**Hand-over after the visit to the university's indoor-positioning group**

They test indoor positioning by comparing ultra-wideband (UWB) radio ranging, wheel counts and an attitude and heading sensor. They need an open-frame mobile research robot: two driven wheels that steer by speed difference, a flat load deck and a sensor mast. We would build three a year. They will re-rig sensors and deck fittings themselves with hand tools.

**Load and drive**
- 400 kg of ballast on the deck, in standard 600 × 400 mm crates; deck no higher than 450 mm.
- 24 V supply, 800 W of drive power in all, 50 N m continuous at each driven wheel.
- At least 0.8 m/s laden, and two hours' running per charge.

**Size**
- At most 800 mm wide and 140 kg empty.
- Turns on the spot inside a 1,300 mm circle.

**Sensors**
- Radio antenna at least 950 mm above the floor.
- Heading sensor at least 500 mm from motors and power wiring.
- Wheel travel resolved to 6 mm or finer.
- For repeat runs it follows magnetic tape on the floor; the sensing row may ride no more than 75 mm above it.

**Floor and safety**
- Dry, heated laboratory with trained staff only. The screed has hollows of up to 4 mm, and there is a 2% ramp at the door. The driven wheels must keep their grip on both.
- A stop button must halt the laden robot within 0.5 m without relying on software. It restarts only after a deliberate reset.
- Without power it must stand still on the ramp.

**Our side:** the usual special-machinery shop, with welding, milling, turning, sawing, sheet metal, printing, routing, painting and an electronics bench. Outside suppliers do castings, gears, mouldings, plating, grinding and catalogue drive parts.

The designer's answer:

## What 525 kg asks of two wheels

I allow 125 kg for the robot, so 525 kg laden.

- Rolling at 2.5%: 525 × 9.81 × 0.025 = 129 N.
- The 2% ramp: 103 N.
- Pulling away at 0.5 m/s²: 263 N.

Together that is 495 N. The ratings also fix the wheel size. A 400 W motor that gives 50 N m at the wheel, after the drive's losses, turns it at about 60 rpm, so 0.8 m/s needs a wheel of at least 256 mm. I take a stock 300 × 70 wheel. The worst case is then 495 / 2 × 0.15 = 37 N m a wheel, against 50.

## Standing on six wheels, driving on two

| Choice | Taken | Alternative | Why it loses |
|---|---|---|---|
| Driven axle | In the middle, castors at both ends | At one end | A 960 mm body would sweep about 1,670 mm; the limit is 1,300 |
| Uneven floor | Sprung castors | Rigid castors | Over a 4 mm hollow the driven wheels hang free |
| | | Sprung driven wheels | Soft enough to follow 4 mm when empty (613 N / 4 mm = 153 N/mm), they would sink 13 mm under 400 kg, onto the castors |
| Drive line | Gearmotor beside the axle, with a belt | Gearmotors in line with the wheels | Two at 256 mm take 512 of the 562 mm between the wheels of an 800 mm wide robot with a bearing outside each wheel. That leaves 25 mm a side for shaft and bearing, and the batteries lose the middle |
| Frame | Bolted slotted profile | Welded tube | The group couldn't move a sensor without drilling |

Each castor wheel rides in a rocker 51 mm long on two 12.6 N/mm springs, preloaded by 4 mm. It presses on the floor with 2 × 12.6 × 4 = 101 N and can rise 6 mm. Nearly all the payload goes to the driven wheels.

With friction in the gearing and rolling resistance added to the brakes, an emergency stop reaches 0.24 g. With the mass 0.43 m up, that tips 530 N m onto the leading castors. Should one take it all, it carries 1.75 kN, against a rated 1.96. The 0.43 m allows only for ballast about 0.1 m above the deck: the group must name its stack's height, and a taller one may need castors with a higher rating. A plastic crate may slide at 0.24 g, so the deck needs straps.

## From motor to floor

Each motor gives 1.28 N m at 2,980 rpm through a 50:1 planetary gearhead and a 1:1 belt.

- Torque: 1.28 × 50 × 0.81 × 0.97 = 50 N m.
- Speed: 59.6 rpm on 300 mm = 0.936 m/s.
- Belt pull: 50 N m / 45.8 mm = 1.1 kN, and 2.2 kN at the 100 N m peak. The carbon-cord belt takes 3 kN and the gearhead shaft 4 kN, so preload may leave up to 0.8 kN in the slack span.
- Axle: the wheel carries 2.4 kN between bearings 165 mm apart, which bends the axle with 88 N m. At the wheel's keyway that is about 70 MPa, and about 100 with the belt's pull and the peak torque, against a yield of about 300. In rotation the keyway's notch doubles the 70 to 140, against about 220 in fatigue.

The motors lie across the robot, the left one in front and the right one behind. The two drives are therefore alike, turned by 180°.

Each motor bracket slides on its shelf to tension the belt. Two pins in guide slots keep it square and a jack screw sets it.

The belt pulls well above the lower frame and tries to tilt its end of the chassis. So the two inner rails run 766 mm, under both shelves, and are bracketed to the end bars.

## A deck with the mast out of the way

Four 30 × 30 bars, 600 mm long, cross two top rails. At worst one of them takes about half the load, 2 kN, which bends it with 120 N m, or about 50 MPa.

The mast stands on the front bar, which leaves 400 mm of deck behind it: exactly one crate, resting on the other three bars. It is 470 mm tall, to lift the heading sensor clear of the power wiring. The antenna stands above a non-metallic sheet on the mast's platform.

The batteries lie between the inner rails, as low as the frame allows. The tape sensor hangs on an outrigger in front.

## Pieces and processes at three a year

No tooling pays at this volume, so the pieces are cut from stock, printed or bought.

| Pieces | Material | Process and what it asks |
|---|---|---|
| Frame bars, mast | 6063-T6 profile, 30 × 30 and 30 × 60 | Sawn square; a few drilled or core-tapped M8 |
| Driver cases | 6063-T6 | Sawn enclosure profile, tapped |
| Shelves, floor plate, driver trays, panel, switch plate, joining plates | 6061-T6 | Laser-cut; small threads drilled and tapped |
| Case end plates | 5052-H32 | Laser-cut, one bend |
| Motor brackets, battery tray | S235 | Laser-cut and bent; bracket holes near the bend drilled afterwards |
| Castor straps, jack plates | S235, zinc plated | Laser-cut; jack plates drilled and tapped |
| Axles | C45 | Turned, keyways milled, journals ground, with reliefs at the shoulder |
| Pulley washers | C45 | Turned |
| Spacers, axle caps, pillars | 6061-T6 | Turned |
| Stop box | PETG | Printed on its lid, without supports |
| Tag support | Phenolic laminate | Routed |
| Sensor posts; pads | Acetal; rubber and foam | Turned; cut from sheet |
| Six circuit boards | FR4 | Etched and assembled |

Bought: gearmotors with brakes, drivers, belts, pulleys, wheels, UCP205 bearing blocks, castors, batteries, switchgear, sensors, corner brackets, end caps and fasteners.

## Stopping without software

The stop button's contact and a self-holding relay feed the main contactor and both motor brakes. Opening that circuit cuts the drivers' power and lets the spring-applied brakes close. A separate reset button restores it.

The brakes give 1.3 × 50 = 65 N m a wheel, or 867 N in all. From 0.936 m/s that stops 525 kg in 0.27 m, plus the closing time.

## Cables

Two 12 V, 50 Ah batteries in series feed a 60 A fuse and the isolator on 10 mm² cable. Driver feeds are 6 mm² and motor phases 4 mm². Clips on posts, panel and deck ties keep the feeds and control cables off the belts. No cable crosses a moving joint. The mast's two signal cables hang from the platform into the front bay.

## Assembly and service

1. Bolt up the lower frame, then add castors, outrigger and battery tray.
2. Lower in each wheel set with its belt already on. Notches in the tray locate the inner bearing blocks.
3. Fit shelves, gearmotors and driver cases; tension the belts.
4. Lower in the batteries and clamp them with the switchgear panel.
5. Add posts, deck, mast and sensors; wire up; test stop circuit and brakes.

To change a belt, back off its jack screw, unscrew the gearmotor's bracket, lift its pins out of the guide slots and slide it inward; then unbolt the inner bearing block and tilt the axle. The outer block stays bolted.

## Check against the brief

| Target | Verdict |
|---|---|
| 400 kg payload | Met by calculation: deck bars 50 MPa of 170, axle 140 MPa of 220 in fatigue; the castors' rating depends on the stack's height |
| 600 × 400 crate | Met, with no play behind the mast |
| Deck ≤ 450 mm | Met: 374 |
| 24 V, 800 W, 50 N m a wheel | Power met: 2 × 400 W. 50 N m isn't shown: it rests on assumed efficiencies, which the supplier must confirm; if they are lower, the belt must gear down, for which the speed leaves 17% |
| ≥ 0.8 m/s | Met: 0.936 |
| Two hours | To be tested: about 240 W from half of 1,200 Wh gives 2.5 h |
| Width ≤ 800 mm | Met: 726 over the axle caps |
| ≤ 140 kg | Met as drawn: 125; the belt covers may add 15 at most |
| 1,300 mm circle | Met: 1,150 |
| Antenna ≥ 950 mm | Met: its lower edge is at 1,075 |
| Heading sensor ≥ 500 mm away | Met: over 580 to motors and drive wiring; only the mast's own small supply leads are nearer |
| Travel ≤ 6 mm a count | Met: 4 motor counts × 50 = 200 a turn, 4.7 mm |
| Tape sensor ≤ 75 mm | Met on the level floor: 58, or 68 with the nose up. Missed at the ramp's crest, where 2% of 503 mm makes it 78: longer hangers must lower the row by 5 mm; the crest and signal strength to be tested |
| 4 mm hollows, 2% ramp | To be tested: about 5 mm of castor rise is left when laden, and up to 2 mm less at the rear with a crate against the mast, its middle 15 mm behind the axle; if a driven wheel slips there, the castors need more travel |
| Stop within 0.5 m | To be tested: about 0.3 m |
| Deliberate reset | Met: the relay stays open until the reset button is pressed |
| Holds on the ramp | Met: 867 N against 103 |
| Re-rigging with hand tools | Met: open slots |

Trade-offs, which I accept except where I name a change:

- The belts run without a guard, and trained staff can lose a finger in them too. Each drive needs a fixed cover over belt and pulleys, held by screws; its room beside wheel and post has to be worked out.
- The brakes sit on the motors, so a broken belt takes one wheel's brake with it; the other alone needs 230 J / 433 N = 0.53 m and slews the robot. Each drive must get two 15 mm belts side by side in place of the 30 mm one, both in sight through the cover. With gearing friction, a stop on one alone pulls 83 N m / 45.8 mm = 1.8 kN against a lasting 1.5 kN, so that stop has to be tested before I draw the pair: the next width, 20 mm, doesn't fit twice into the 33 mm between the wheel pulley's flanges. If the belt fails, both pulleys must be widened.
- At peak torque the pulley centres may close by up to 1.4 mm, an estimate to be tested; if the belt can then jump teeth, the motor bracket must get ribs.
- Changing the batteries means taking off the two middle deck bars, sliding the deck ties outward and lifting out the panel.
- Some two-way plugs are alike and need labels. Those of the brakes and the contactor's coil must get 5.08 mm between their pins, the converter's and the power board's supply plug 3.81 mm, which the model doesn't show yet. Then no brake or coil plug fits the converter's socket, which stays live after a stop, and the supply plug fits none of their sockets, where it would bypass the stop button.
- The antenna stands 170 mm ahead of the turning centre and 44 mm to its right, which the positioning software must correct.

The model that follows still lacks the belt covers, the paired belts, the longer hangers, the crate's straps and the plugs' pin spacings. I won't release it until it has all five.

design.py (build123d, millimetres) builds the pieces and their assembly, and ends with product, the parts list, where each made piece names the folder of its shop programs. Its other words: bodies: what moves as one, the first standing still; joins: how the copies of a body hold; joints: a tree, each at 0 in the pose drawn; stops: copies that meet at the end of a range; couples: gears, screws, belts and cables; rolls: how it runs on the floor; springs: their two ends; cables: drawn only; order: each copy with the way it comes from, and how far; show: about six seconds of the product at work; along: threaded on before the wire is fixed; carries: the load of its use; yearly: how many are made in a year; spec: the ratings, loads, sizes and flows of such a product; drives: what moves each axis; tools: tool points with their payload. Part 1 of 4:

FILE: design.py
"""Open-frame research AGV: two belt-driven wheels, four castors, a load deck and a sensor mast. The front is at -x."""
import math
from collections import defaultdict
from contextlib import contextmanager

from build123d import *


# 30-series T-slot profile, slot 8
GRID = 30
HALF = GRID / 2
SLOT_MOUTH, SLOT_WIDE, SLOT_LIP, SLOT_SIDE, SLOT_DEEP, SLOT_FLOOR = 8.2, 16.5, 2.1, 5, 9.2, 8
CORE_HOLE, PROFILE_R = 6.8, 2
VOID_WIDE, VOID_NECK, VOID_WALL = 18, 9, 2.2  # the hollow between the two cores of a 30 x 60
CAP_T, CAP_PIN = 3, 8
BRACKET_W, BRACKET_WALL, BRACKET_RIB = 28, 3.5, 3
PLATE_W, PLATE_L, PLATE_T = 28, 58, 3  # joining plate
CLEAR = {3: 3.4, 4: 4.5, 5: 5.5, 6: 6.6, 8: 9}  # clearance holes
SINK = {6: 13.44, 8: 17.92}  # ISO 10642 countersinks
WASHERS = {4: (4.3, 9, 0.8), 5: (5.3, 10, 1)}  # ISO 7089
BIG_WASHERS = {6: (6.4, 17, 3), 8: (8.4, 23, 4)}  # DIN 6340, over slots
LOCK_WASHER = (8.7, 13.5, 2.5)  # wedge-locking pair for M8
TAP_DRILL = {3: 2.5, 4: 3.3, 5: 4.2, 6: 5, 8: 6.8}
PITCH = {3: 0.5, 4: 0.7, 5: 0.8, 6: 1, 8: 1.25}
EDGE_BREAK = 0.3  # on the cut edges of the shelves, floor plate and battery tray; smaller plates and open bars are tumbled

# Wheels and levels
WHEEL_D, WHEEL_W, TRACK, LENGTH = 300, 70, 558, 840
AXLE_Z = WHEEL_D / 2
BLOCK_H = 36.5  # UCP205 pillow block
RAIL_TOP = AXLE_Z - BLOCK_H
RAIL_LOW = RAIL_TOP - 2 * GRID
BASE_TOP = RAIL_TOP + GRID
POST_L = 140
POST_TOP = BASE_TOP + POST_L
TOP_RAIL_LOW = POST_TOP + GRID
DECK_LOW = TOP_RAIL_LOW + GRID
DECK_TOP = DECK_LOW + GRID

# Frame
OUTER_RAIL_Y, LOWER_RAIL_L, LOWER_RAIL_X = 335, 530, -15
INNER_RAIL_Y = 170
LOWER_TIE_L = OUTER_RAIL_Y - INNER_RAIL_Y - GRID
CROSS_X, CROSS_L = 232, 2 * OUTER_RAIL_Y + GRID
SHORT_L, SIDE_Y = LENGTH / 2 - CAP_T - CROSS_X - HALF, 255
END_X, END_L = LENGTH / 2 - CAP_T - HALF, 2 * SIDE_Y - GRID
HANGER_GAP = 1
INNER_RAIL_L = 2 * (END_X - HALF - HANGER_GAP - CAP_T)  # the inner rails run on under the shelves and hold the end bars down against the belts' pull
POST_Y = SIDE_Y + HALF
TOP_RAIL_L, DECK_L, DECK_TIE_L, DECK_TIE_Y = 570, 600, 420, 105
MAST_X, MAST_L = -200, 470
CORE_TAP = 22  # M8 in the core of the mast and of each castor bar
DECK_XS = (MAST_X, -73, 73, -MAST_X)
MAST_TOP = DECK_TOP + MAST_L
PLATFORM_L, PLATFORM_Y = 210, 60
PLATFORM_TOP = MAST_TOP + GRID
UPRIGHT_BRACKET_YS, PLATFORM_PLATE_YS = (-30, 130), (40, 100)
ARM_Y, ARM_L, HANGER_L = 180, 120, 2 * GRID
ARM_X = -END_X - HALF - ARM_L / 2
OUTRIGGER_X, OUTRIGGER_L = -520, 2 * ARM_Y - GRID

# Castors: plate 90 x 90, turned so that two opposite holes lie under the side bar's slot
CASTOR_X, CASTOR_D, CASTOR_W, CASTOR_TRAIL = 350, 80, 32, 27
CASTOR_PLATE, CASTOR_HOLES, CASTOR_T, CASTOR_RACE, CASTOR_RACE_H, CASTOR_HUB, CASTOR_AXLE = 90, 70, 3, 62, 10, 40, 10
CASTOR_SPAN = CASTOR_HOLES * math.sqrt(2)
# A strap over each castor runs on under the cross member
STRAP_T, STRAP_END, STRAP_TAIL = 5, 13, CROSS_X - CASTOR_X
STRAP_BOLTS = [(STRAP_TAIL, y) for y in (-GRID, 0, GRID)] + [(STRAP_TAIL + GRID, 0)]
CASTOR_H = RAIL_TOP - STRAP_T
# Each castor's wheel rides in a rocker on two springs of 12.6 N/mm: it presses on a level floor with 100 N, drops 3 and rises 6
FORK_T, FORK_REAR, ROCKER_L, ROCKER_PLAY, ROCKER_RANGE = 4, 12, 51, 0.5, (-3.5, 7)
ROCKER_PIN_D, ROCKER_PIN_R, ROCKER_PIN_TURN, ROCKER_PIN_PLAY = 8, 26, 65, 0.2
SPRING_WIRE, SPRING_D, SPRING_FREE, SPRING_L, SPRING_Y, SPRING_SEAT, SPIGOT_L = 2, 14, 39, 35, 33, 18, 4

# Pillow block UCP205: bolts 105 apart, bore 25
BLOCK_L, BLOCK_W, BLOCK_BOLTS, BLOCK_FOOT, BLOCK_R, BLOCK_BODY = 140, 38, 105, 15, 34.5, 26
INSERT_D, INSERT_W, RING_D, RING_L, RING_SHORT, GRUB_END = 52, 17, 33.7, 34.1, 14.3, 5
GRUB_TURNS = (30, 150)

# Wheel set; sizes along the axle count from the robot's middle
BORE, AXLE_D, SHOULDER_D = 25, 24.98, 32  # H7/h6
RIM_D, DISH_D, HUB_D, DISH_DEEP, DISH_R, TREAD_R, EDGE = 256, 176, 60, 25, 3, 8, 0.5
WHEEL_IN, WHEEL_OUT = (TRACK - WHEEL_W) / 2, (TRACK + WHEEL_W) / 2
AXLE_IN, AXLE_OUT = 148, 354
SHOULDER_IN = INNER_RAIL_Y + RING_SHORT
SPACER_L = OUTER_RAIL_Y - RING_SHORT - WHEEL_OUT
RING_END = OUTER_RAIL_Y - RING_SHORT + RING_L
SPACER_BORE, SPACER_EDGE = BORE + 0.2, 0.3
AXLE_CAP_D, AXLE_CAP_T, AXLE_TAP, AXLE_DRILL, AXLE_CENTRE = 34, 8, 18, 24, 10
RELIEF_W, RELIEF_D = 2, 24.2  # grinding relief
KEY_W, KEY_H, KEY_DEEP, KEY_TOP = 8, 7, 4, 15.8  # DIN 6885
WHEEL_KEY_L, PULLEY_KEY_L = 63, 40

# Final drive: HTD 8M belt with carbon cords, 840 long and 30 wide, on two stock pulleys of 36 teeth
BELT_PITCH, BELT_TEETH, BELT_W, BELT_BACK, BELT_LAND = 8, 105, 30, 1.55, 0.69
BELT_TOOTH = ((0.96, 3.17), (1.77, 2.61), (2.37, 1.56), (2.9, 0))  # half a tooth: along the belt, below the land
TEETH, PULLEY_D, BELT_Y, PULLEY_W = 36, 90.3, 215, 40  # ISO 13050 asks 40 of a pulley without flanges
PULLEY_IN = BELT_Y - PULLEY_W / 2
PITCH_R = TEETH * BELT_PITCH / (2 * math.pi)
GROOVE_R, GROOVE_DEEP, GROOVE_FLARE, TIP_R = 2.6, 3.45, 20, 0.6
BELT_SPAN, BELT_SLOPE = (BELT_TEETH - TEETH) * BELT_PITCH / 2, 12.5
BOSS_D, FLANGE_D, FLANGE_T, FLANGE_FLARE, FLANGED_W = 75, 98, 1.5, 1, 38
SHOULDER_OUT = BELT_Y - FLANGED_W / 2
BOSS_END = WHEEL_IN - SHOULDER_OUT
KEYWAYS = (((SHOULDER_OUT + WHEEL_IN) / 2, PULLEY_KEY_L), (TRACK / 2, WHEEL_KEY_L))
END_WASHER_D, END_WASHER_T = 32, 7

# Gearmotor: 90 square flange, four M8 on a 104 circle
MOTOR_X = -BELT_SPAN * math.cos(math.radians(BELT_SLOPE))
MOTOR_Z = AXLE_Z + BELT_SPAN * math.sin(math.radians(BELT_SLOPE))
MOTOR_FACE, MOTOR_SQ, MOTOR_PCD, PILOT_D, PILOT_L = 184, 90, 104, 54, 5
GEARHEAD_L, SHIELD_L, MOTOR_FRAME_L, COVER_L, MOTOR_FLANGE = 78, 60, 100, 18, 16
GEARHEAD_SEAM, SEAM_EDGE, FLANGE_RELIEF_R, FLANGE_RELIEF_L = 42, 0.6, 19, 22
SHAFT_KEY_L, SHAFT_TAP = 36, 19  # the shaft's end has the axle's diameter and key
OUTPUT_BEARING, OUTPUT_SEAL = (30, 55, 17), (42, 7)  # two 32006 tapered roller bearings
SHAFT_SHOULDER = PULLEY_IN - MOTOR_FACE
RING_GEAR_D, STAGE_RATIOS, PLANETS = 72, (10, 5), 3
STATOR_D, STATOR_BORE, STATOR_L, STATOR_Z, STATOR_SLOTS, POLES, ROTOR_SHAFT_D = 78, 42, 56, -152, 6, 4, 12
END_TURNS = 14.5  # how far the winding stands out of the stator
MOTOR_END = -(GEARHEAD_L + SHIELD_L + MOTOR_FRAME_L)
MOTOR_BEARING, MOTOR_BEARING_ZS, GEARHEAD_BEARING_ZS = (ROTOR_SHAFT_D, 32, 10), (-103, -218), (-40, -19)
REAR_SHIELD_T, BRAKE_Z, BRAKE_D, BRAKE_L, BRAKE_GAP = 12, -219, 70, 29, 0.1
BRAKE_DISC_D, BRAKE_DISC_T, BRAKE_PLATE_T, BRAKE_POST_D, BRAKE_PCD = 52, 5, 5, 6, 61
PHASE_GLAND, HALL_GLAND, BRAKE_GLAND = (53, -7, -246), (53, 9, -246), (53, 29, -205)

# Motor bracket and shelf
MOUNT_T, MOUNT_R, MOUNT_W, MOUNT_UP, MOUNT_FOOT = 6, 8, 96, 47, 135
MOUNT_CORNER, MOUNT_PILOT = 5, PILOT_D + 0.5
SHELF_T, SHELF_FRONT, SHELF_REAR, SHELF_HALF = 6, -412, -219, 195
SHELF_TOP = BASE_TOP + SHELF_T
MOUNT_H = MOTOR_Z - SHELF_TOP
FOOT_HOLES = [(x, y) for x in (-36, 8) for y in (48, 84, 120)]  # from the gearhead's face
TENSION_SLOT = 8
GUIDE_PINS, GUIDE_PIN_D, GUIDE_PIN_L, GUIDE_PIN_OUT, GUIDE_PLAY = [(-36, 66), (36, 66)], 8, 14, 5.5, 0.2  # they keep the bracket square within 0.16 degrees
JACK_Y, JACK_W, JACK_H, JACK_T, JACK_HOLES, JACK_UP, JACK_L = -128, 44, 49, 8, 24, 25, 25  # a screw that pushes the bracket's foot to tension the belt
SHELF_SCREWS = [(-END_X, y) for y in (-150, 0, 150)] + [(-CROSS_X, y) for y in (-170, -90, 150)]
SHELF_WAY, SHELF_WAY_D = (-300, 110), 20  # cable hole

# Driver cases: an enclosure profile with screw ports and tray guides between two end plates
CASE_X, CASE_W, CASE_H, CASE_L, CASE_WALL, CASE_R = -366.5, 85, 105, 336, 3, 3
CASE_ROOF = 5  # thick enough to be tapped
CASE_TOP = SHELF_TOP + CASE_H
PORT_X, PORT_Y, PORT_BOSS, PORT_TAP = 36, 38.5, 4.5, 13
TRAY_T, TRAY_PLAY, GUIDE_W, GUIDE_T = 4, 0.3, 4, 2
TRAY_Y = -PORT_Y + PORT_BOSS
END_T, END_R, END_FOOT, END_HOLE_X, END_HOLE_OUT = 2, 2, 26, 30, 17
VENT_Y, VENT_R, VENT_W, VENT_BRIDGE = 11, 20, 7, 26
FAN_S, FAN_T, FAN_HOLES, FAN_BORE, FAN_HUB, FAN_BLADES = 50, 15, 40, 47, 25, 7
GROMMET_X, GROMMET_HOLE, GROMMET_LIP = 17, 25, 2.5
OUTLETS, OUTLET_L, OUTLET_W = (-24, -16, 36, 44), 48, 4
DRIVER_W, DRIVER_L, DRIVER_BODY, DRIVER_BASE, DRIVER_H, DRIVER_HOLES = 60, 184, 160, 4, 24, (44, 172)
DRIVER_Y = TRAY_Y + TRAY_T
DRIVER_PORTS = {"plus": (13.5, 7.5), "minus": (20.5, 7.5), "control": (17, 15), "phases": (-17, 8), "hall": (-17, 16)}

# Cables: 10 mm2, 6 mm2, 3 x 4 mm2, shielded signals, 2 x 1 mm2, 0.75 mm2; 4 x 0.75 mm2 to the buttons, 16 x 0.14 mm2 to the controller
MAIN_D, FEED_D, PHASE_D, SIGNAL_D, PAIR_D, LEAD_D, BUTTONS_D, TRUNK_D = 8, 6, 9, 5, 4, 2, 6, 7
PORT_CABLES = {"plus": FEED_D, "minus": FEED_D, "control": SIGNAL_D, "phases": PHASE_D, "hall": SIGNAL_D}
BUNDLE_D = 2 * FEED_D
CLIP_W, CLIP_T, CLIP_BEND, CLIP_END, CLIP_GRIP = 10, 1.2, 1, 5, 2.6  # nylon P-clips
CLIP_SIZES = {SIGNAL_D: ("Cable clip", 10.5), MAIN_D: ("Cable clip 8", 12), BUNDLE_D: ("Cable clip 12", 14)}  # piece, from its eye to its screw
PANEL_CLIPS = {  # size, its eye on the panel, the way to its screw
    "battery": (MAIN_D, (-114, -20), 90), "charging": (MAIN_D, (114, -14), 90), "left": (BUNDLE_D, (-85, 88), 90), "right": (BUNDLE_D, (35, -128), 0)}
FEED_CLIP_Z, SIGNAL_CLIP_Z, LOOM_CLIP_X = 194, 232, 50  # on the posts and under the left deck tie
TIE_X, TIE_W, TIE_T, TIE_HEAD, TIE_LOOM = 165, 4.8, 1.3, (8, 5.6), (HALF / 2, -HALF - BUNDLE_D / 2)  # cable tie round the left deck tie and the loom under it

# Stop box
BOX_W, BOX_L, BOX_H, BOX_WALL, BOX_R, BOX_HOLES, BOX_Y = 64, 72, 50, 3, 6, (52, 60), -12
STOP_HOLE, STOP_COLLAR, STOP_HEAD, STOP_RISE, STOP_DEEP, STOP_TRAVEL = 22.3, 29.5, 40, 39, 47, 5  # 22 mm panel button
STOP_NUT, BOX_LID, NUT_PANEL = 29, 4, 2  # the buttons' nuts are drawn for a panel of 2 and set back to the wall
BOX_ENTRY, BOX_ENTRY_Z, BOX_LEADS = 16, 13.5, (6, 5)  # the cable's grommet, and how far its four cores spread behind it
RESET_HOLE, RESET_Z, RESET_TRAVEL, RESET_DEEP, RESET_TABS = 12.2, 16, 1.5, 18, 5  # 12 mm panel button in the rear wall

# Batteries, their tray and the panel over them
BATTERY_X, BATTERY_Y, BATTERY_H, POLE_X, POLE_Y = 165, 197, 170, 65, 70
WELL_W, WELL_L, WELL_T, WELL_R, WELL_LIP, WELL_LIP_W, BRIM_Y = 200, 334, 3, 3, 28, 180, 183
NOTCH_PLAY, BRIM_SCREW_X = 0.5, 140
BRIM_NOTCH = (BLOCK_L + 2 * NOTCH_PLAY, INNER_RAIL_Y - BLOCK_W / 2 - NOTCH_PLAY)  # it locates the inner pillow blocks, and so both axles
BATTERY_TOP = RAIL_LOW + WELL_T + BATTERY_H
PAD_W, PAD_L, PAD_T, PAD_SQUEEZE, PAD_X = 30, 80, 10, 3, 60
PANEL_Z = BATTERY_TOP + PAD_T - PAD_SQUEEZE
PANEL_W, PANEL_L, PANEL_T = 250, 290, 5
PANEL_TOP = PANEL_Z + PANEL_T
PILLAR_D, PILLAR_L, PILLAR_TAP, PILLAR_DRILL, PILLAR_GRID = 16, PANEL_Z - RAIL_TOP - WELL_T, 16, 21, (220, 256)

# The isolator and the charging socket stand on a plate over the rear shelf, clear of the load
SWITCH_X, SWITCH_Y, SWITCH_PLATE, SWITCH_POST_Y, SWITCH_POST_GRID, SWITCH_POST_L = 282, -170, (80, 108), -155, (62, 58), 60
SWITCH_Z = SHELF_TOP + SWITCH_POST_L

# Switchgear
STUD_D, STUD_H, LOW_STUD, HIGH_STUD, FOOT_T = 10, 10, 18, 40, 4
COVER_WALL, COVER_H, ISOLATOR_D, ISOLATOR_H = 1.5, 15.5, 40, 34
PANEL_GEAR = {  # piece: place, turn, screws apart, and its body's length, width, height and corner
    "Fuse holder": ((100, -75), 90, 86, (72, 24, LOW_STUD, 3)), "Control fuse holder": ((72, -66), 90, 58, (44, 18, LOW_STUD, 3)),
    "Contactor": ((72, 30), 90, 64, (46, 46, HIGH_STUD, 18)), "Bus bar": ((12, -30), 90, 88, (76, 18, LOW_STUD, 3)), "Converter": ((58, 120), 0, 76, (62, 42, 24, 3))}
PLATE_GEAR = {"Isolator": ((SWITCH_X, -158), 0, 60, (46, 78, LOW_STUD, 8)), "Charging plug": ((SWITCH_X, -212), 0, 48, (34, 16, 42, 2))}
SWITCHGEAR = PANEL_GEAR | PLATE_GEAR
LUGS = {  # piece: for each of its cables, the stud's place on the body and the way that the cable leaves
    "Fuse holder": {"battery": ((-23, 0), 180), "isolator": ((23, 0), -90), "charging": ((23, 0), 0)},
    "Control fuse holder": {"contactor": ((13, 0), 0), "board": ((-13, 0), 90)},
    "Contactor": {"isolator": ((0, -12), -90), "control": ((0, -12), 180), "left": ((0, 12), 0), "right": ((0, 12), 180)},
    "Bus bar": {"right": ((-30, 0), 180), "control": ((-10, 0), 90), "battery": ((10, 0), 90), "charging": ((10, 0), -90), "left": ((30, 0), 0)},
    "Isolator": {"fuse": ((0, -31), 180), "contactor": ((0, 31), 180)}}

# Circuit boards: size, mounting holes and plugs, each from the board's own middle
PCB_T, PCB_HOLE, PCB_WIDE_HOLE, STANDOFF_L, PLUG_H = 1.6, 3.2, 4.3, 10, 8
STANDOFFS = {3: (5.5, 6, 6), 6: (10, 10, 12)}  # thread: across flats, stud, tapped depth
BAY_BOARD, BAY_HOLES = (90, 80), (80, 70)
POWER_AT, INTERFACE_AT = (-60, -76), (-60, 35)
POWER_PLUGS = {"supply": (24, -31), "buttons": (37, -7), "coil": (37, 18), "converter": (8, 33), "sense": (-15, 33),
               "left brake": (-37, 16), "right brake": (-37, -16)}
INTERFACE_PLUGS = {"supply": (22, 33), "left": (-18, 33), "right": (20, -33), "controller": (-38, 0), "sense": (-15, -33), "ahrs": (-22, -14), "tag": (-22, 14)}
CONTROL_BOARD, CONTROL_AT = (96, 146), (-357, -77)
CONTROL_HOLES = [(CASE_X - CONTROL_AT[0] + x, y) for x in (-31, 31) for y in (-67, 67)]
CONTROL_PLUGS = {"interface": (42, -24), "floor": (4, 66), "display": (-11, 47.5), "keypad": (6, -55), "log": (8, -67)}
LOG_PLUG, LOG_PLUG_AT = (12, 9, 6), (-372, -162)  # the white plug on the log lead, which lies on the front case
KEYPAD_AT, KEYPAD, KEYPAD_HOLES, KEYPAD_UP, KEY_PITCH, KEYTOP = (6, -24), (66, 70, 7), (58, 62), 12, 14, (9, 8, 3)
LCD_AT, LCD, LCD_HOLES, LCD_UP, BEZEL, VIEW = (2, 32), (80, 36), (75, 31), 20, (71.3, 24.3, 7.6), (64.5, 16)  # 1602 module
FLOOR_X, FLOOR_BOARD, FLOOR_WING, FLOOR_UP = -475, (56, 304), (25, -105, 85), 3
FLOOR_HOLES = [(14, -144), (14, 144), (-22, 0), (45, -97), (45, 77)]
FLOOR_PLUG = (46, 55)
FLOOR_PLATE_T, FLOOR_PLATE_FRONT, FLOOR_PLATE_REAR, FLOOR_LUG = 3, OUTRIGGER_X - HALF, -419, 30
FLOOR_SCREWS = [(-440, -ARM_Y), (-440, ARM_Y), (OUTRIGGER_X, -110), (OUTRIGGER_X, 110)]
AHRS_BOARD, AHRS_AT, AHRS_HOLES, AHRS_POST_D, AHRS_POST_L = (106, 80), (MAST_X - 3 * HALF, 72), (3 * GRID, 60), 12, 22
AHRS_UNIT_AT, AHRS_UNIT, AHRS_SCREWS, AHRS_PAD_T, AHRS_SEAT = (16, 0), (36, 36, 14), 48, 3, 2.5
AHRS_PLUGS = {"cable": (-20, 33), "unit": (-22, 2), "tag power": (-8, -31), "tag clock": (-28, -31)}
SUPPORT, SUPPORT_T, SUPPORT_R, SUPPORT_Y, SUPPORT_HOLES = (110, 206), 4, 2, 38, 70
SUPPORT_FOOT = HALF - SUPPORT[1] / 2
TAG_BOARD, TAG_AT, TAG_HOLES, MODULE_UP = (76, 90), (-10, 41), (66, 80), 12
TAG_PLUGS = {"power": (31.5, -25), "clock": (-31.5, -11), "cable": (-31.5, -27), "radio": (12, 39)}
UWB_AT, UWB, UWB_SCREWS, UWB_PLUG, ANTENNA = (14, 116), (70, 48), (60, -19), (-12, -19), (14, 13, -20)

LOW, HIGH = (Align.CENTER, Align.CENTER, Align.MIN), (Align.CENTER, Align.CENTER, Align.MAX)


def grid(size, at=(0, 0)):
    """The four corners of a hole pattern."""
    return [(at[0] + i * size[0] / 2, at[1] + j * size[1] / 2) for i in (-1, 1) for j in (-1, 1)]


def ring_of(diameter, count, start=0):
    return [(diameter / 2 * math.cos(a), diameter / 2 * math.sin(a)) for a in (math.radians(start + 360 * k / count) for k in range(count))]


def pair(apart, turn, at):
    return [(at[0] + x, at[1] + y) for x, y in ring_of(apart, 2, turn)]


# ---------------------------------------------------------------- profile bars

def slot_points():
    """One slot, across the face and into it."""
    half = [(SLOT_MOUTH / 2, 0), (SLOT_MOUTH / 2, SLOT_LIP), (SLOT_WIDE / 2, SLOT_LIP), (SLOT_WIDE / 2, SLOT_SIDE), (SLOT_FLOOR / 2, SLOT_DEEP)]
    return half + [(-u, deep) for u, deep in reversed(half)]


def profile_section(cells):
    """30 x 30 (one cell) or 30 x 60 (two cells, the wide side along x)."""
    with BuildSketch() as section:
        RectangleRounded(cells * GRID, GRID, PROFILE_R)
        cores = [(GRID * (k - (cells - 1) / 2), 0) for k in range(cells)]
        mouths = [Location((x, -HALF), 0) for x, _ in cores] + [Location((x, HALF), 180) for x, _ in cores]
        with Locations(*mouths, Location((cells * HALF, 0), 90), Location((-cells * HALF, 0), -90)):
            Polygon(*slot_points(), align=None, mode=Mode.SUBTRACT)
        with Locations(*cores):
            Circle(CORE_HOLE / 2, mode=Mode.SUBTRACT)
        if cells == 2:
            quarter = [(VOID_WIDE / 2, SLOT_FLOOR / 2), (VOID_NECK / 2, SLOT_FLOOR / 2 + (VOID_WIDE - VOID_NECK) / 2), (VOID_NECK / 2, HALF - VOID_WALL)]
            upper = quarter + [(-x, y) for x, y in reversed(quarter)]
            Polygon(*upper, *[(-x, -y) for x, y in upper], align=None, mode=Mode.SUBTRACT)
    return section.sketch


def profile_bar(length, cells=1):
    with BuildPart() as bar:
        extrude(profile_section(cells), amount=length / 2, both=True)
    return bar.part


def tapped_bar(length):
    with BuildPart() as bar:
        add(profile_bar(length))
        with Locations((0, 0, -length / 2)):
            Cylinder(8 / 2, CORE_TAP, align=LOW, mode=Mode.SUBTRACT)
    return bar.part


def make_lower_rail():
    return profile_bar(LOWER_RAIL_L, 2)


def make_inner_rail():
    return profile_bar(INNER_RAIL_L, 2)


def make_top_rail():
    return profile_bar(TOP_RAIL_L, 2)


def make_post():
    return profile_bar(POST_L, 2)


def make_platform_bar():
    return profile_bar(PLATFORM_L, 2)


def make_lower_tie():
    return profile_bar(LOWER_TIE_L)


def make_cross_member():
    with BuildPart() as bar:
        add(profile_bar(CROSS_L))
        with Locations((0, 0, -SIDE_Y), (0, 0, SIDE_Y)):
            Cylinder(CLEAR[8] / 2, GRID, rotation=(0, 90, 0), mode=Mode.SUBTRACT)  # for the castor bars' core screws
    return bar.part


def make_castor_bar():
    return tapped_bar(SHORT_L)


def make_short_bar():
    return profile_bar(SHORT_L)


def make_end_bar():
    return profile_bar(END_L)


def make_deck_bar():
    return profile_bar(DECK_L)


def make_mast_bar():
    with BuildPart() as bar:
        add(profile_bar(DECK_L))
        Cylinder(CLEAR[8] / 2, GRID, rotation=(90, 0, 0), mode=Mode.SUBTRACT)  # for the mast's core screw
    return bar.part


def make_deck_tie():
    return profile_bar(DECK_TIE_L)


def make_mast():
    return tapped_bar(MAST_L)


def make_hanger():
    return profile_bar(HANGER_L)


def make_outrigger_arm():
    return profile_bar(ARM_L)


def make_outrigger_bar():
    return profile_bar(OUTRIGGER_L)


# ---------------------------------------------------------------- plates and bent sheet

def make_joining_plate():
    with BuildPart() as plate:
        with BuildSketch():
            RectangleRounded(PLATE_L, PLATE_W, 3)
            with GridLocations(GRID, 0, 2, 1):
                Circle(CLEAR[6] / 2, mode=Mode.SUBTRACT)
        extrude(amount=PLATE_T)
    return plate.part


def make_castor_strap():
    with BuildPart() as strap:
        with BuildSketch() as outline:
            with Locations((STRAP_TAIL, 0)):
                Rectangle(CASTOR_SPAN / 2 + STRAP_END - STRAP_TAIL, PLATE_W, align=(Align.MIN, Align.CENTER))
                Rectangle(PLATE_W, 2 * (GRID + STRAP_END))
            fillet(outline.vertices(), 3)
            with Locations(*STRAP_BOLTS, *pair(CASTOR_SPAN, 0, (0, 0))):
                Circle(CLEAR[8] / 2, mode=Mode.SUBTRACT)
        extrude(amount=STRAP_T)
    return strap.part


def make_jack_plate():
    with BuildPart() as plate:
        with BuildSketch():
            with Locations((0, JACK_H / 2 - HALF)):
                RectangleRounded(JACK_W, JACK_H, 4)
            with GridLocations(JACK_HOLES, 0, 2, 1):
                Circle(CLEAR[6] / 2, mode=Mode.SUBTRACT)
            with Locations((0, JACK_UP)):
                Circle(6 / 2, mode=Mode.SUBTRACT)  # M6
        extrude(amount=JACK_T)
    return plate.part


CASE_FEET = grid((2 * END_HOLE_X, CASE_L + 2 * END_HOLE_OUT), (CASE_X, 0))
SHELF_SLOTS, GUIDE_SLOTS = ([(MOTOR_X + x, y - MOTOR_FACE) for x, y in spots] for spots in (FOOT_HOLES, GUIDE_PINS))
SWITCH_POSTS = grid(SWITCH_POST_GRID, (SWITCH_X, SWITCH_POST_Y))
SHELF_POSTS = [(-x, -y) for x, y in SWITCH_POSTS]  # the rear shelf is the front one, turned


def make_shelf():
    with BuildPart() as shelf:
        with BuildSketch():
            with Locations(((SHELF_FRONT + SHELF_REAR) / 2, 0)):
                RectangleRounded(SHELF_REAR - SHELF_FRONT, 2 * SHELF_HALF, 4)
            with Locations(*SHELF_SLOTS):
                SlotCenterToCenter(TENSION_SLOT, CLEAR[6], mode=Mode.SUBTRACT)  # the motor bracket slides here to tension the belt
            with Locations(*GUIDE_SLOTS):
                SlotCenterToCenter(TENSION_SLOT, GUIDE_PIN_D + GUIDE_PLAY, mode=Mode.SUBTRACT)
            with Locations(*SHELF_POSTS):
                Circle(6 / 2, mode=Mode.SUBTRACT)  # M6
            with Locations(SHELF_WAY):
                Circle(SHELF_WAY_D / 2, mode=Mode.SUBTRACT)
            with Locations(*CASE_FEET):
                Circle(5 / 2, mode=Mode.SUBTRACT)  # M5
        extrude(amount=SHELF_T)
        with Locations(*[(x, y, SHELF_T) for x, y in SHELF_SCREWS]):
            CounterSinkHole(CLEAR[6] / 2, SINK[6] / 2, counter_sink_angle=90)
    return shelf.part


def angle_section(up, out, thickness, radius):
    """An L of sheet in YZ: the upright's outer face on y = 0, the foot's underside on z = 0, running to +y."""
    with BuildSketch(Plane.YZ) as section:
        Polygon((0, 0), (out, 0), (out, thickness), (thickness, thickness), (thickness, up), (0, up), align=None)
        corner = lambda v: section.vertices().sort_by_distance((v, v, 0))[0]
        fillet(corner(thickness), radius)
        fillet(corner(0), radius + thickness)
    return section.sketch


def make_motor_bracket():
    top, foot = MOUNT_H + MOUNT_UP, MOUNT_T + MOUNT_FOOT
    with BuildPart() as bracket:
        extrude(angle_section(top, foot, MOUNT_T, MOUNT_R), amount=MOUNT_W / 2, both=True)
        fillet(bracket.edges().filter_by(Axis.Y).group_by(Axis.Z)[-1], MOUNT_CORNER)
        fillet(bracket.edges().filter_by(Axis.Z).group_by(Axis.Y)[-1], MOUNT_CORNER)
        with BuildSketch(Plane.XZ):
            with Locations((0, MOUNT_H)):
                Circle(MOUNT_PILOT / 2)
                with PolarLocations(MOTOR_PCD / 2, 4, 45):
                    Circle(CLEAR[8] / 2)
        extrude(amount=-2 * MOUNT_T, mode=Mode.SUBTRACT)
        with Locations(*[(x, MOUNT_T + y) for x, y in FOOT_HOLES]):
            Hole(6 / 2)  # M6
        with Locations(*[(x, MOUNT_T + y) for x, y in GUIDE_PINS]):
            Hole(GUIDE_PIN_D / 2)  # H7 for the m6 pins
    return bracket.part


WELL_DEEP = RAIL_TOP - RAIL_LOW


def make_battery_tray():
    inner, outer = WELL_W / 2, WELL_W / 2 + WELL_T
    half = [(0, 0), (outer, 0), (outer, WELL_DEEP), (BRIM_Y, WELL_DEEP), (BRIM_Y, WELL_DEEP + WELL_T), (inner, WELL_DEEP + WELL_T), (inner, WELL_T), (0, WELL_T)]
    with BuildPart() as tray:
        with BuildSketch(Plane.YZ) as hat:
            Polygon(*half, align=None)
            for k, radius in ((1, WELL_R + WELL_T), (2, WELL_R), (5, WELL_R + WELL_T), (6, WELL_R)):
                fillet(hat.vertices().sort_by_distance((*half[k], 0))[0], radius)
            mirror(about=Plane.YZ)
        extrude(amount=WELL_L / 2 - WELL_R, both=True)
        for turn in (90, -90):  # a lip at each end
            lip = Rot(0, 0, turn) * Pos(0, -WELL_L / 2 - WELL_T, 0) * angle_section(WELL_LIP, 2 * (WELL_R + WELL_T), WELL_T, WELL_R)
            extrude(lip, amount=WELL_LIP_W / 2, both=True)
        with Locations((0, BRIM_Y, WELL_DEEP), (0, -BRIM_Y, WELL_DEEP)):  # notches for the inner pillow blocks
            Box(BRIM_NOTCH[0], 2 * (BRIM_Y - BRIM_NOTCH[1]), 4 * WELL_T, mode=Mode.SUBTRACT)
        with Locations(*grid((2 * BRIM_SCREW_X, 2 * INNER_RAIL_Y)), *grid(PILLAR_GRID)):
            Hole(CLEAR[6] / 2)
    return tray.part


BAY_STANDOFFS = grid(BAY_HOLES, POWER_AT) + grid(BAY_HOLES, INTERFACE_AT)
PANEL_SCREWS, PLATE_SCREWS = ([spot for at, turn, apart, _ in gear.values() for spot in pair(apart, turn, at)] for gear in (PANEL_GEAR, PLATE_GEAR))
CLIP_SCREWS = [pair(2 * CLIP_SIZES[size][1], way, eye)[0] for size, eye, way in PANEL_CLIPS.values()]


def make_panel():
    with BuildPart() as panel:
        with BuildSketch():
            RectangleRounded(PANEL_W, PANEL_L, 6)
            for spots, diameter in ((grid(PILLAR_GRID), CLEAR[6]), (BAY_STANDOFFS, 3), (PANEL_SCREWS + CLIP_SCREWS, 4)):  # M3 and M4 are tapped
                with Locations(*spots):
                    Circle(diameter / 2, mode=Mode.SUBTRACT)
        extrude(amount=PANEL_T)
    return panel.part


def make_switch_plate():
    with BuildPart() as plate:
        with BuildSketch():
            with Locations((SWITCH_X, SWITCH_Y)):
                RectangleRounded(*SWITCH_PLATE, 6)
            for spots, diameter in ((SWITCH_POSTS, CLEAR[6]), (PLATE_SCREWS, 4)):  # M4 is tapped
                with Locations(*spots):
                    Circle(diameter / 2, mode=Mode.SUBTRACT)
        extrude(amount=PANEL_T)
    return plate.part


def make_battery_pad():  # closed-cell foam, squeezed 30% by the panel
    with BuildPart() as pad:
        with BuildSketch():
            RectangleRounded(PAD_W, PAD_L, 4)
        extrude(amount=PAD_T)
    return pad.part


FLOOR_STANDOFFS = [(FLOOR_X + x, y) for x, y in FLOOR_HOLES]


def make_floor_plate():
    side, lug_x = ARM_Y + HALF, FLOOR_PLATE_REAR - FLOOR_LUG / 2
    with BuildPart() as plate:
        with BuildSketch() as outline:
            with Locations(((FLOOR_PLATE_FRONT + FLOOR_PLATE_REAR) / 2, 0)):
                Rectangle(FLOOR_PLATE_REAR - FLOOR_PLATE_FRONT, 2 * side)
            with Locations((lug_x, -side)):  # spare lug on the left side
                Rectangle(FLOOR_LUG, 2 * FLOOR_LUG)
            fillet(outline.vertices(), 2)
            for spots, diameter in (([*FLOOR_SCREWS, (lug_x, -side - 0.6 * FLOOR_LUG)], CLEAR[6]), (FLOOR_STANDOFFS, 3)):  # M3 is tapped
                with Locations(*spots):
                    Circle(diameter / 2, mode=Mode.SUBTRACT)
        extrude(amount=FLOOR_PLATE_T)
    return plate.part


def make_ahrs_pad():
    with BuildPart() as pad:
        with BuildSketch():
            RectangleRounded(AHRS_UNIT[0], AHRS_SCREWS + 12, 4)
            with Locations(*pair(AHRS_SCREWS, 90, (0, 0))):
                Circle(CLEAR[3] / 2, mode=Mode.SUBTRACT)
        extrude(amount=AHRS_PAD_T)
    return pad.part


UWB_POSTS = pair(UWB_SCREWS[0], 0, (UWB_AT[0], UWB_AT[1] + UWB_SCREWS[1]))
SUPPORT_POSTS, SUPPORT_SCREWS = grid(TAG_HOLES, TAG_AT) + UWB_POSTS, pair(SUPPORT_HOLES, 0, (0, SUPPORT_FOOT))


def make_tag_support():
    with BuildPart() as support:
        with BuildSketch():
            RectangleRounded(*SUPPORT, SUPPORT_R)
        extrude(amount=SUPPORT_T)
        for spots, screw in ((SUPPORT_POSTS, 3), (SUPPORT_SCREWS, 4)):
            with Locations(*spots):
                Hole(CLEAR[screw] / 2)
    return support.part


# ---------------------------------------------------------------- driver cases

PORTS = grid((2 * PORT_X, 2 * PORT_Y))
CONTROL_STUDS = [(CONTROL_AT[0] + x - CASE_X, -CONTROL_AT[1] - y) for x, y in CONTROL_HOLES]  # across and along the case
BOX_STUDS = grid(BOX_HOLES, (0, BOX_Y))


def case_section(port):
    wall = CASE_W / 2 - CASE_WALL
    with BuildSketch() as room:
        with Locations((0, (CASE_WALL - CASE_ROOF) / 2)):
            Rectangle(2 * wall, CASE_H - CASE_WALL - CASE_ROOF)
        with Locations(*grid((2 * wall, 2 * PORT_Y))):  # screw ports
            RectangleRounded(2 * (wall - PORT_X + PORT_BOSS), 2 * PORT_BOSS, 1.5, mode=Mode.SUBTRACT)
        with Locations(*pair(2 * wall, 0, (0, DRIVER_Y + TRAY_PLAY + GUIDE_T / 2))):  # tray guides
            RectangleRounded(2 * GUIDE_W, GUIDE_T, 0.5, mode=Mode.SUBTRACT)
    with BuildSketch() as section:
        RectangleRounded(CASE_W, CASE_H, CASE_R)
        add(room.sketch, mode=Mode.SUBTRACT)
        with Locations(*PORTS):
            Circle(port / 2, mode=Mode.SUBTRACT)
    return section.sketch


def case_body(studs, thread):
    with BuildPart() as case:
        extrude(case_section(TAP_DRILL[4]), amount=CASE_L / 2, both=True)
        with Locations(*[(x, y, z) for x, y in PORTS for z in (-CASE_L / 2, CASE_L / 2)]):
            Cylinder(4 / 2, 2 * PORT_TAP, mode=Mode.SUBTRACT)  # M4
        with Locations(*[Location((x, CASE_H / 2, z), (90, 0, 0)) for x, z in studs]):
            Cylinder(thread / 2, 2 * CASE_ROOF, mode=Mode.SUBTRACT)  # tapped through the top
    return case.part


def make_front_case():
    return case_body(CONTROL_STUDS, 3)


def make_rear_case():
    return case_body(BOX_STUDS, 4)


def end_plate(openings):
    with BuildPart() as plate:
        extrude(angle_section(CASE_H, END_FOOT, END_T, END_R), amount=CASE_W / 2, both=True)
        fillet(plate.edges().filter_by(Axis.Y).group_by(Axis.Z)[-1], CASE_R)
        fillet(plate.edges().filter_by(Axis.Z).group_by(Axis.Y)[-1], CASE_R)
        with BuildSketch(Plane.XZ.shift_origin((0, 0, CASE_H / 2))):
            add(openings)
            with Locations(*PORTS):
                Circle(CLEAR[4] / 2)
        extrude(amount=-END_T, mode=Mode.SUBTRACT)
        with Locations(*pair(2 * END_HOLE_X, 0, (0, END_HOLE_OUT))):
            Hole(CLEAR[5] / 2)
    return plate.part


def fan_openings():
    with BuildSketch() as openings:
        for k in range(4):
            SlotArc(CenterArc((0, VENT_Y), VENT_R, 90 * k + 45 + VENT_BRIDGE / 2 + 5, 90 - VENT_BRIDGE - 10, mode=Mode.PRIVATE), VENT_W)
        with Locations(*grid((FAN_HOLES, FAN_HOLES), (0, VENT_Y))):
            Circle(CLEAR[4] / 2)
    return openings.sketch


def cable_openings():
    with BuildSketch() as openings:
        with Locations(*pair(2 * GROMMET_X, 0, (0, VENT_Y))):
            Circle(GROMMET_HOLE / 2)
        with Locations(*[(0, y) for y in OUTLETS]):
            SlotOverall(OUTLET_L, OUTLET_W)
    return openings.sketch


def make_fan_plate():
    return end_plate(fan_openings())


def make_cable_plate():
    return end_plate(cable_openings())


def make_driver_tray():
    with BuildPart() as tray:
        with BuildSketch():
            RectangleRounded(CASE_W - 2 * CASE_WALL - 2 * TRAY_PLAY, CASE_L - 2 * TRAY_PLAY, 3)
            with Locations(*grid(DRIVER_HOLES)):
                Circle(4 / 2, mode=Mode.SUBTRACT)  # M4
        extrude(amount=TRAY_T)
    return tray.part


def make_stop_box():
    with BuildPart() as box:
        with BuildSketch():
            RectangleRounded(BOX_W, BOX_L, BOX_R)
        extrude(amount=BOX_H)
        chamfer(box.edges().group_by(Axis.Z)[-1], 1)
        with BuildSketch():
            Rectangle(BOX_W - 2 * BOX_WALL, BOX_L - 2 * BOX_WALL)
            with Locations(*grid((BOX_W, BOX_L))):  # a screw column in each corner
                RectangleRounded(4 * BOX_R - 2, 4 * BOX_R - 2, BOX_R - 1, mode=Mode.SUBTRACT)
        extrude(amount=BOX_H - BOX_LID, mode=Mode.SUBTRACT)
        for side, z, diameter in ((1, BOX_ENTRY_Z, BOX_ENTRY), (-1, RESET_Z, RESET_HOLE + 0.2)):  # the cable's grommet and the reset button
            with Locations((side * BOX_W / 2, 0, z)):
                Cylinder(diameter / 2, 2 * BOX_WALL, rotation=(0, 90, 0), mode=Mode.SUBTRACT)
        Hole(STOP_HOLE / 2 + 0.1)
        with Locations(*grid(BOX_HOLES)):
            Hole(CLEAR[4] / 2)
    return box.part


# ---------------------------------------------------------------- turned pieces

def lathe_blank(outline):
    """A closed outline of (radius, z), turned about z."""
    with BuildPart() as blank:
        with BuildSketch(Plane.XZ):
            Polygon(*outline, align=None)
        revolve(axis=Axis.Z)
    return blank.part


def sleeve_outline(bore, outside, z0, z1, edge=EDGE):
    r0, r1 = bore / 2, outside / 2
    return [(r0 + edge, z0), (r1 - edge, z0), (r1, z0 + edge), (r1, z1 - edge), (r1 - edge, z1), (r0 + edge, z1), (r0, z1 - edge), (r0, z0 + edge)]


def drilled(diameter, tip):
    """What a twist drill takes out, down from z = 0."""
    return lathe_blank([(0, 0), (0, -tip), (diameter / 2, 0.3 * diameter - tip), (diameter / 2, 0)])


def make_axle():
    r, shoulder, relief = AXLE_D / 2, SHOULDER_D / 2, RELIEF_D / 2
    with BuildPart() as axle:
        add(lathe_blank([
            (0, AXLE_IN), (r - 1, AXLE_IN), (r, AXLE_IN + 1), (r, SHOULDER_IN - RELIEF_W), (relief, SHOULDER_IN - RELIEF_W), (relief, SHOULDER_IN),
            (shoulder - EDGE, SHOULDER_IN), (shoulder, SHOULDER_IN + EDGE), (shoulder, SHOULDER_OUT - EDGE), (shoulder - EDGE, SHOULDER_OUT),
            (relief, SHOULDER_OUT), (relief, SHOULDER_OUT + RELIEF_W), (r, SHOULDER_OUT + RELIEF_W), (r, AXLE_OUT - 1), (r - 1, AXLE_OUT), (0, AXLE_OUT)]))
        for z, length in KEYWAYS:
            with BuildSketch(Plane((BORE / 2 - KEY_DEEP, 0, z), x_dir=(0, 0, 1), z_dir=(1, 0, 0))):
                SlotOverall(length, KEY_W)
            extrude(amount=KEY_H, mode=Mode.SUBTRACT)
        with Locations((0, 0, AXLE_OUT)):
            CounterSinkHole(8 / 2, AXLE_CENTRE / 2, AXLE_TAP, counter_sink_angle=60)  # M8, with a centre
            add(drilled(TAP_DRILL[8], AXLE_DRILL), mode=Mode.SUBTRACT)
    return axle.part


def make_axle_spacer():
    with BuildPart() as spacer:
        add(lathe_blank(sleeve_outline(SPACER_BORE, SHOULDER_D, 0, SPACER_L, SPACER_EDGE)))
    return spacer.part


def end_washer(diameter, thickness, screw):
    with BuildPart() as washer:
        Cylinder(diameter / 2, thickness, align=LOW)
        chamfer(washer.edges().group_by(Axis.Z)[-1], 1)
        with Locations((0, 0, thickness)):
            CounterSinkHole(CLEAR[screw] / 2, SINK[screw] / 2, counter_sink_angle=90)
    return washer.part


def make_axle_cap():
    return end_washer(AXLE_CAP_D, AXLE_CAP_T, 8)


def make_pulley_washer():
    return end_washer(END_WASHER_D, END_WASHER_T, 8)


def make_pillar():
    with BuildPart() as pillar:
        Cylinder(PILLAR_D / 2, PILLAR_L, align=LOW)
        chamfer(pillar.edges().filter_by(GeomType.CIRCLE), EDGE)
        with Locations(Rot(180, 0, 0), (0, 0, PILLAR_L)):
            Cylinder(6 / 2, PILLAR_TAP, align=HIGH, mode=Mode.SUBTRACT)  # M6
            add(drilled(TAP_DRILL[6], PILLAR_DRILL), mode=Mode.SUBTRACT)
    return pillar.part


def make_ahrs_post():
    with BuildPart() as post:
        Cylinder(AHRS_POST_D / 2, AHRS_POST_L, align=LOW)
        chamfer(post.edges().group_by(Axis.Z)[-1], EDGE)
        Hole(CLEAR[4] / 2)
    return post.part


# ---------------------------------------------------------------- circuit boards, bare

CONTROL_POSTS = grid(KEYPAD_HOLES, KEYPAD_AT) + grid(LCD_HOLES, LCD_AT)
BOARD_HOLES = {  # piece: (x, y, diameter)
    "Power board": [(*p, PCB_HOLE) for p in grid(BAY_HOLES)],
    "Interface board": [(*p, PCB_HOLE) for p in grid(BAY_HOLES)],
    "Controller board": [(*p, PCB_HOLE) for p in CONTROL_HOLES + CONTROL_POSTS],
    "Floor sensor board": [(*p, PCB_HOLE) for p in FLOOR_HOLES],
    "AHRS board": [(*p, PCB_WIDE_HOLE) for p in grid(AHRS_HOLES)] + [(*p, PCB_HOLE) for p in pair(AHRS_SCREWS, 90, AHRS_UNIT_AT)],
    "Tag board": [(*p, PCB_HOLE) for p in grid(TAG_HOLES)]}


def bare_board(piece, size, wing=None):
    with BuildPart() as board:
        with BuildSketch() as outline:
            Rectangle(*size)
            if wing:
                with Locations((size[0] / 2, (wing[1] + wing[2]) / 2)):
                    Rectangle(2 * wing[0], wing[2] - wing[1])
            fillet(outline.vertices(), 2)
            for x, y, diameter in BOARD_HOLES[piece]:
                with Locations((x, y)):
                    Circle(diameter / 2, mode=Mode.SUBTRACT)
        extrude(amount=PCB_T)
    return board.part


def make_power_board():
    return bare_board("Power board", BAY_BOARD)


def make_interface_board():
    return bare_board("Interface board", BAY_BOARD)


def make_controller_board():
    return bare_board("Controller board", CONTROL_BOARD)


def make_floor_sensor_board():
    return bare_board("Floor sensor board", FLOOR_BOARD, wing=FLOOR_WING)


def make_ahrs_board():
    return bare_board("AHRS board", AHRS_BOARD)


def make_tag_board():
    return bare_board("Tag board", TAG_BOARD)


# ---------------------------------------------------------------- bought: fasteners and profile fittings

HEADS = {  # standard: thread: head diameter, head height, key
    "ISO4762": {3: (5.5, 3, 2.5), 4: (7, 4, 3), 6: (10, 6, 5), 8: (13, 8, 6)},
    "ISO7380": {4: (7.6, 2.2, 2.5), 5: (9.5, 2.75, 3), 8: (14, 4.4, 5)},
    "ISO4017": {6: (10, 4, 0), 8: (13, 5.3, 0)},
    "ISO7045": {3: (5.6, 2.4, 0)},
    "ISO10642": {6: (SINK[6], 0, 4), 8: (SINK[8], 0, 5)},
    "ISO4026": {6: (0, 0, 3)}}


def make_screw(standard, d, length):
    head, high, key = HEADS[standard][d]
    with BuildPart() as screw:
        Cylinder(d / 2, length, align=HIGH)
        chamfer(screw.edges().group_by(Axis.Z)[0], 0.1 * d)
        if standard == "ISO10642":
            Cone(d / 2, head / 2, (head - d) / 2, align=HIGH)
        elif standard == "ISO4762":
            Cylinder(head / 2, high, align=LOW)
            chamfer(screw.edges().group_by(Axis.Z)[-1], 0.08 * d)
        elif high:
            Cylinder(head / 2, high, align=LOW)
            fillet(screw.edges().group_by(Axis.Z)[-1], 0.8 * high if key else 0.5 * high)
        with BuildSketch(Plane.XY.offset(high)):
            if key:
                RegularPolygon(key / 2, 6, major_radius=False)
            else:
                Rectangle(d, 0.25 * d)
                Rectangle(0.25 * d, d)
        extrude(amount=-0.45 * d, mode=Mode.SUBTRACT)
    return screw.part


def make_washer(bore, outside, thickness):
    with BuildPart() as washer:
        Cylinder(outside / 2, thickness, align=LOW)
        Hole(bore / 2)
    return washer.part


def make_hexagon(d, across_flats, length):
    """A nut, or a standoff with a thread right through."""
    with BuildPart() as hexagon:
        Cylinder(0.59 * across_flats, length, align=LOW)
        chamfer(hexagon.edges().filter_by(GeomType.CIRCLE), 0.08 * across_flats)
        with BuildSketch():
            RegularPolygon(across_flats / 2, 6, major_radius=False, rotation=30)
        extrude(amount=length, mode=Mode.INTERSECT)
        Hole(d / 2)
    return hexagon.part


def make_hexagon_bolt(d, length):
    across_flats, high, _ = HEADS["ISO4017"][d]
    with BuildPart() as bolt:
        add(make_hexagon(d, across_flats, high))
        with Locations((0, 0, high)):
            Cylinder(d / 2, high + length, align=HIGH)
        chamfer(bolt.edges().group_by(Axis.Z)[0], 0.1 * d)
    return bolt.part


def make_lock_nut():
    """M3, with its nylon collar."""
    with BuildPart() as nut:
        add(make_hexagon(3, 5.5, 2.4))
        with Locations((0, 0, 2.4)):
            Cone(2.3, 2.2, 1.6, align=LOW)
        Hole(3 / 2)
    return nut.part


def make_male_standoff(d, length):
    (across_flats, stud, tap), undercut = STANDOFFS[d], 1.5 * PITCH[d]
    with BuildPart() as standoff:
        add(make_hexagon(d, across_flats, length))
        Cylinder(d / 2, length - tap, align=LOW)
        Cylinder(d / 2 - 0.65 * PITCH[d], undercut, align=HIGH)
        with Locations((0, 0, -undercut)):
            Cylinder(d / 2, stud - undercut, align=HIGH)
        chamfer(standoff.edges().group_by(Axis.Z)[0], 0.6 * PITCH[d])
    return standoff.part


def make_dowel_pin(d, length):
    with BuildPart() as pin:
        Cylinder(d / 2, length, align=LOW)
        chamfer(pin.edges().filter_by(GeomType.CIRCLE), 0.1 * d)
    return pin.part

def make_hammer_nut(d):
    length, width, thick, bevel, neck = 16, 7.8, 4.2, 1.8, 1.6
    with BuildPart() as nut:
        with BuildSketch(Plane.YZ) as side:
            Rectangle(length, thick, align=(Align.CENTER, Align.MAX))
            chamfer(side.vertices().group_by(Axis.Y)[0], bevel)
        extrude(amount=width / 2, both=True)
        for size, height, mode in ((length, -thick, Mode.INTERSECT), (width, neck, Mode.ADD)):
            with BuildSketch() as plan:
                Rectangle(width, size)
                fillet([v for v in plan.vertices() if v.X * v.Y > 0], 0.45 * width)  # two round corners let it turn one way
            extrude(amount=height, mode=mode)
        Hole(d / 2)
    return nut.part


def make_slide_nut():
    length, width, thick, bevel = 18, 15.5, 5.2, 2.4
    with BuildPart() as nut:
        with BuildSketch(Plane.YZ) as side:
            Rectangle(width, thick, align=(Align.CENTER, Align.MAX))
            chamfer(side.vertices().group_by(Axis.Y)[0], bevel)
        extrude(amount=length / 2, both=True)
        Hole(8 / 2)
    return nut.part


def make_corner_bracket():
    with BuildPart() as bracket:
        with BuildSketch(Plane.XZ):
            Polygon((0, 0), (GRID, 0), (GRID, BRACKET_WALL), (BRACKET_WALL, GRID), (0, GRID), align=None)
        extrude(amount=BRACKET_W / 2, both=True)
        with Locations((BRACKET_WALL, 0, BRACKET_WALL)):
            Box(GRID, BRACKET_W - 2 * BRACKET_RIB, GRID, align=(Align.MIN, Align.CENTER, Align.MIN), mode=Mode.SUBTRACT)
        with Locations((HALF, 0, 0), Location((0, 0, HALF), (0, 90, 0))):
            Cylinder(CLEAR[6] / 2, 2 * BRACKET_WALL, mode=Mode.SUBTRACT)
    return bracket.part


def make_end_cap(cells):
    with BuildPart() as cap:
        with BuildSketch():
            RectangleRounded(cells * GRID, GRID, PROFILE_R)
        extrude(amount=CAP_T)
        chamfer(cap.edges().group_by(Axis.Z)[-1], 0.6)
        with GridLocations(GRID, 0, cells, 1):
            Cylinder(CORE_HOLE / 2 - 0.5, CAP_PIN, align=HIGH)
            with Locations(*[(0, 0, -CAP_PIN * k / 4) for k in (1, 2, 3)]):  # three barbs of 7.3, drawn as the core hole squeezes them
                Cylinder(CORE_HOLE / 2 + 0.04, 0.8, align=HIGH)
    return cap.part


def make_key(length):
    with BuildPart() as key:
        with BuildSketch():
            SlotOverall(length, KEY_W)
        extrude(amount=KEY_H)
        chamfer(key.edges().group_by(Axis.Z)[0] + key.edges().group_by(Axis.Z)[-1], 0.3)
    return key.part


def grommet(hole, wall, ways):
    """A rubber cable entry that grips each cable in a way of its own: (x, y, diameter)."""
    with BuildPart() as entry:
        with Locations((0, 0, 1), (0, 0, -wall - 1)):
            Cylinder(hole / 2 + GROMMET_LIP, 2)
        fillet(entry.edges().filter_by(GeomType.CIRCLE), 0.8)
        Cylinder(hole / 2, wall, align=HIGH)
        for x, y, diameter in ways:
            with Locations((x, y)):
                Hole(diameter / 2)
    return entry.part


def case_grommet(*ports):
    return grommet(GROMMET_HOLE, END_T, [(abs(DRIVER_PORTS[name][0]) - GROMMET_X, DRIVER_PORTS[name][1] - VENT_Y, PORT_CABLES[name]) for name in ports])


def make_feed_grommet():
    return case_grommet("plus", "minus", "control")


def make_motor_grommet():
    return case_grommet("phases", "hall")


def make_box_grommet():
    return grommet(BOX_ENTRY, BOX_WALL, [(0, 0, BUTTONS_D)])


def make_cable_bush():
    r, grip = SHELF_WAY_D / 2 - 0.1, SHELF_T + 0.2
    with BuildPart() as bush:
        add(lathe_blank([(r - 1.2, 2), (r + 2, 2), (r + 2, 0), (r, 0), (r, -grip), (r + 0.6, -grip), (r - 0.4, -grip - 2.5), (r - 1.2, -grip - 2.5)]))
        with PolarLocations(r, 6):  # slits let the barbs spring in
            Box(4, 2, 2 * grip, align=HIGH, mode=Mode.SUBTRACT)
    return bush.part


def make_cable_clip(size):
    screw = CLIP_SIZES[size][1]
    loop, bend, upper = (size + CLIP_T) / 2, CLIP_BEND + CLIP_T / 2, CLIP_GRIP - CLIP_T / 2
    fall = math.asin((loop + CLIP_T / 2 - upper - bend) / (loop + bend))
    knee = (loop + bend) * math.cos(fall)
    with BuildPart() as clip:
        with BuildLine(Plane.XZ) as band:
            Line((screw + CLIP_END, CLIP_T / 2), (0, CLIP_T / 2))
            CenterArc((0, loop + CLIP_T / 2), loop, -90, -270 - math.degrees(fall))
            CenterArc((knee, upper + bend), bend, 180 - math.degrees(fall), 90 + math.degrees(fall))
            Line((knee, upper), (screw + CLIP_END, upper))
        with BuildSketch(Plane((screw + CLIP_END, 0, CLIP_T / 2), x_dir=(0, 1, 0), z_dir=(-1, 0, 0))):
            Rectangle(CLIP_W, CLIP_T)
        sweep(path=band.line)
        with Locations((screw, 0)):
            Cylinder(4.4 / 2, CLIP_W, mode=Mode.SUBTRACT)
        fillet(clip.edges().filter_by(Axis.Z).group_by(Axis.X)[-1], 0.4 * CLIP_W)
    return clip.part


def make_cable_tie():
    with BuildSketch() as held:
        RectangleRounded(GRID, GRID, PROFILE_R)
        with Locations(TIE_LOOM):
            Circle(BUNDLE_D / 2)
        x, y = TIE_LOOM
        for corner, side in (((HALF - PROFILE_R, PROFILE_R - HALF), 1), ((PROFILE_R - HALF, PROFILE_R - HALF), -1)):  # the strap runs straight from the bar's corners to the loom
            span = Vector(x, y) - Vector(corner)
            out = span.normalized().rotate(Axis.Z, side * math.degrees(math.acos((PROFILE_R - BUNDLE_D / 2) / span.length)))
            Polygon(*[(0, 0), Vector(corner) + out * PROFILE_R, Vector(x, y) + out * BUNDLE_D / 2, (x, y)][::-side], align=None)
    with BuildPart() as tie:
        with BuildSketch():
            add(held.sketch)
            offset(amount=TIE_T)
            with Locations((HALF, 0)):
                Rectangle(*TIE_HEAD[::-1], align=(Align.MIN, Align.CENTER))
            add(held.sketch, mode=Mode.SUBTRACT)
        extrude(amount=TIE_W / 2, both=True)
    return tie.part


# ---------------------------------------------------------------- bought: running gear

def keyway(length):
    with BuildPart() as way:
        Box(KEY_TOP, KEY_W, length, align=(Align.MIN, Align.CENTER, Align.CENTER))
    return way.part


def make_wheel_centre():
    with BuildPart() as centre:
        add(lathe_blank(sleeve_outline(BORE, RIM_D, -WHEEL_W / 2, WHEEL_W / 2)))
        with BuildSketch(Plane.XZ):
            with Locations(*pair(WHEEL_W, 90, ((DISH_D + HUB_D) / 4, 0))):
                RectangleRounded((DISH_D - HUB_D) / 2, 2 * DISH_DEEP, DISH_R)
        revolve(axis=Axis.Z, mode=Mode.SUBTRACT)
        add(keyway(WHEEL_W), mode=Mode.SUBTRACT)
    return centre.part


def make_tread():
    with BuildPart() as tread:
        Cylinder(WHEEL_D / 2, WHEEL_W)
        fillet(tread.edges().filter_by(GeomType.CIRCLE), TREAD_R)
        Cylinder(RIM_D / 2 - EDGE, WHEEL_W, mode=Mode.SUBTRACT)
        add(lathe_blank(sleeve_outline(BORE, RIM_D, -WHEEL_W / 2, WHEEL_W / 2)), mode=Mode.SUBTRACT)
    return tread.part


# HTD 8M groove along x: a round root, two flaring flanks and a radius on each tooth's tip
GROOVE_CENTRE = Vector(PULLEY_D / 2 - GROOVE_DEEP + GROOVE_R, 0)
FLANK = Vector(1, 0).rotate(Axis.Z, GROOVE_FLARE)
INTO_TOOTH = FLANK.rotate(Axis.Z, 90)
TIP_CIRCLE = PULLEY_D / 2 - TIP_R + 0.02
TIP_OFFSET = GROOVE_CENTRE.dot(INTO_TOOTH) + GROOVE_R + TIP_R
TIP_CENTRE = INTO_TOOTH * TIP_OFFSET + FLANK * math.sqrt(TIP_CIRCLE ** 2 - TIP_OFFSET ** 2)
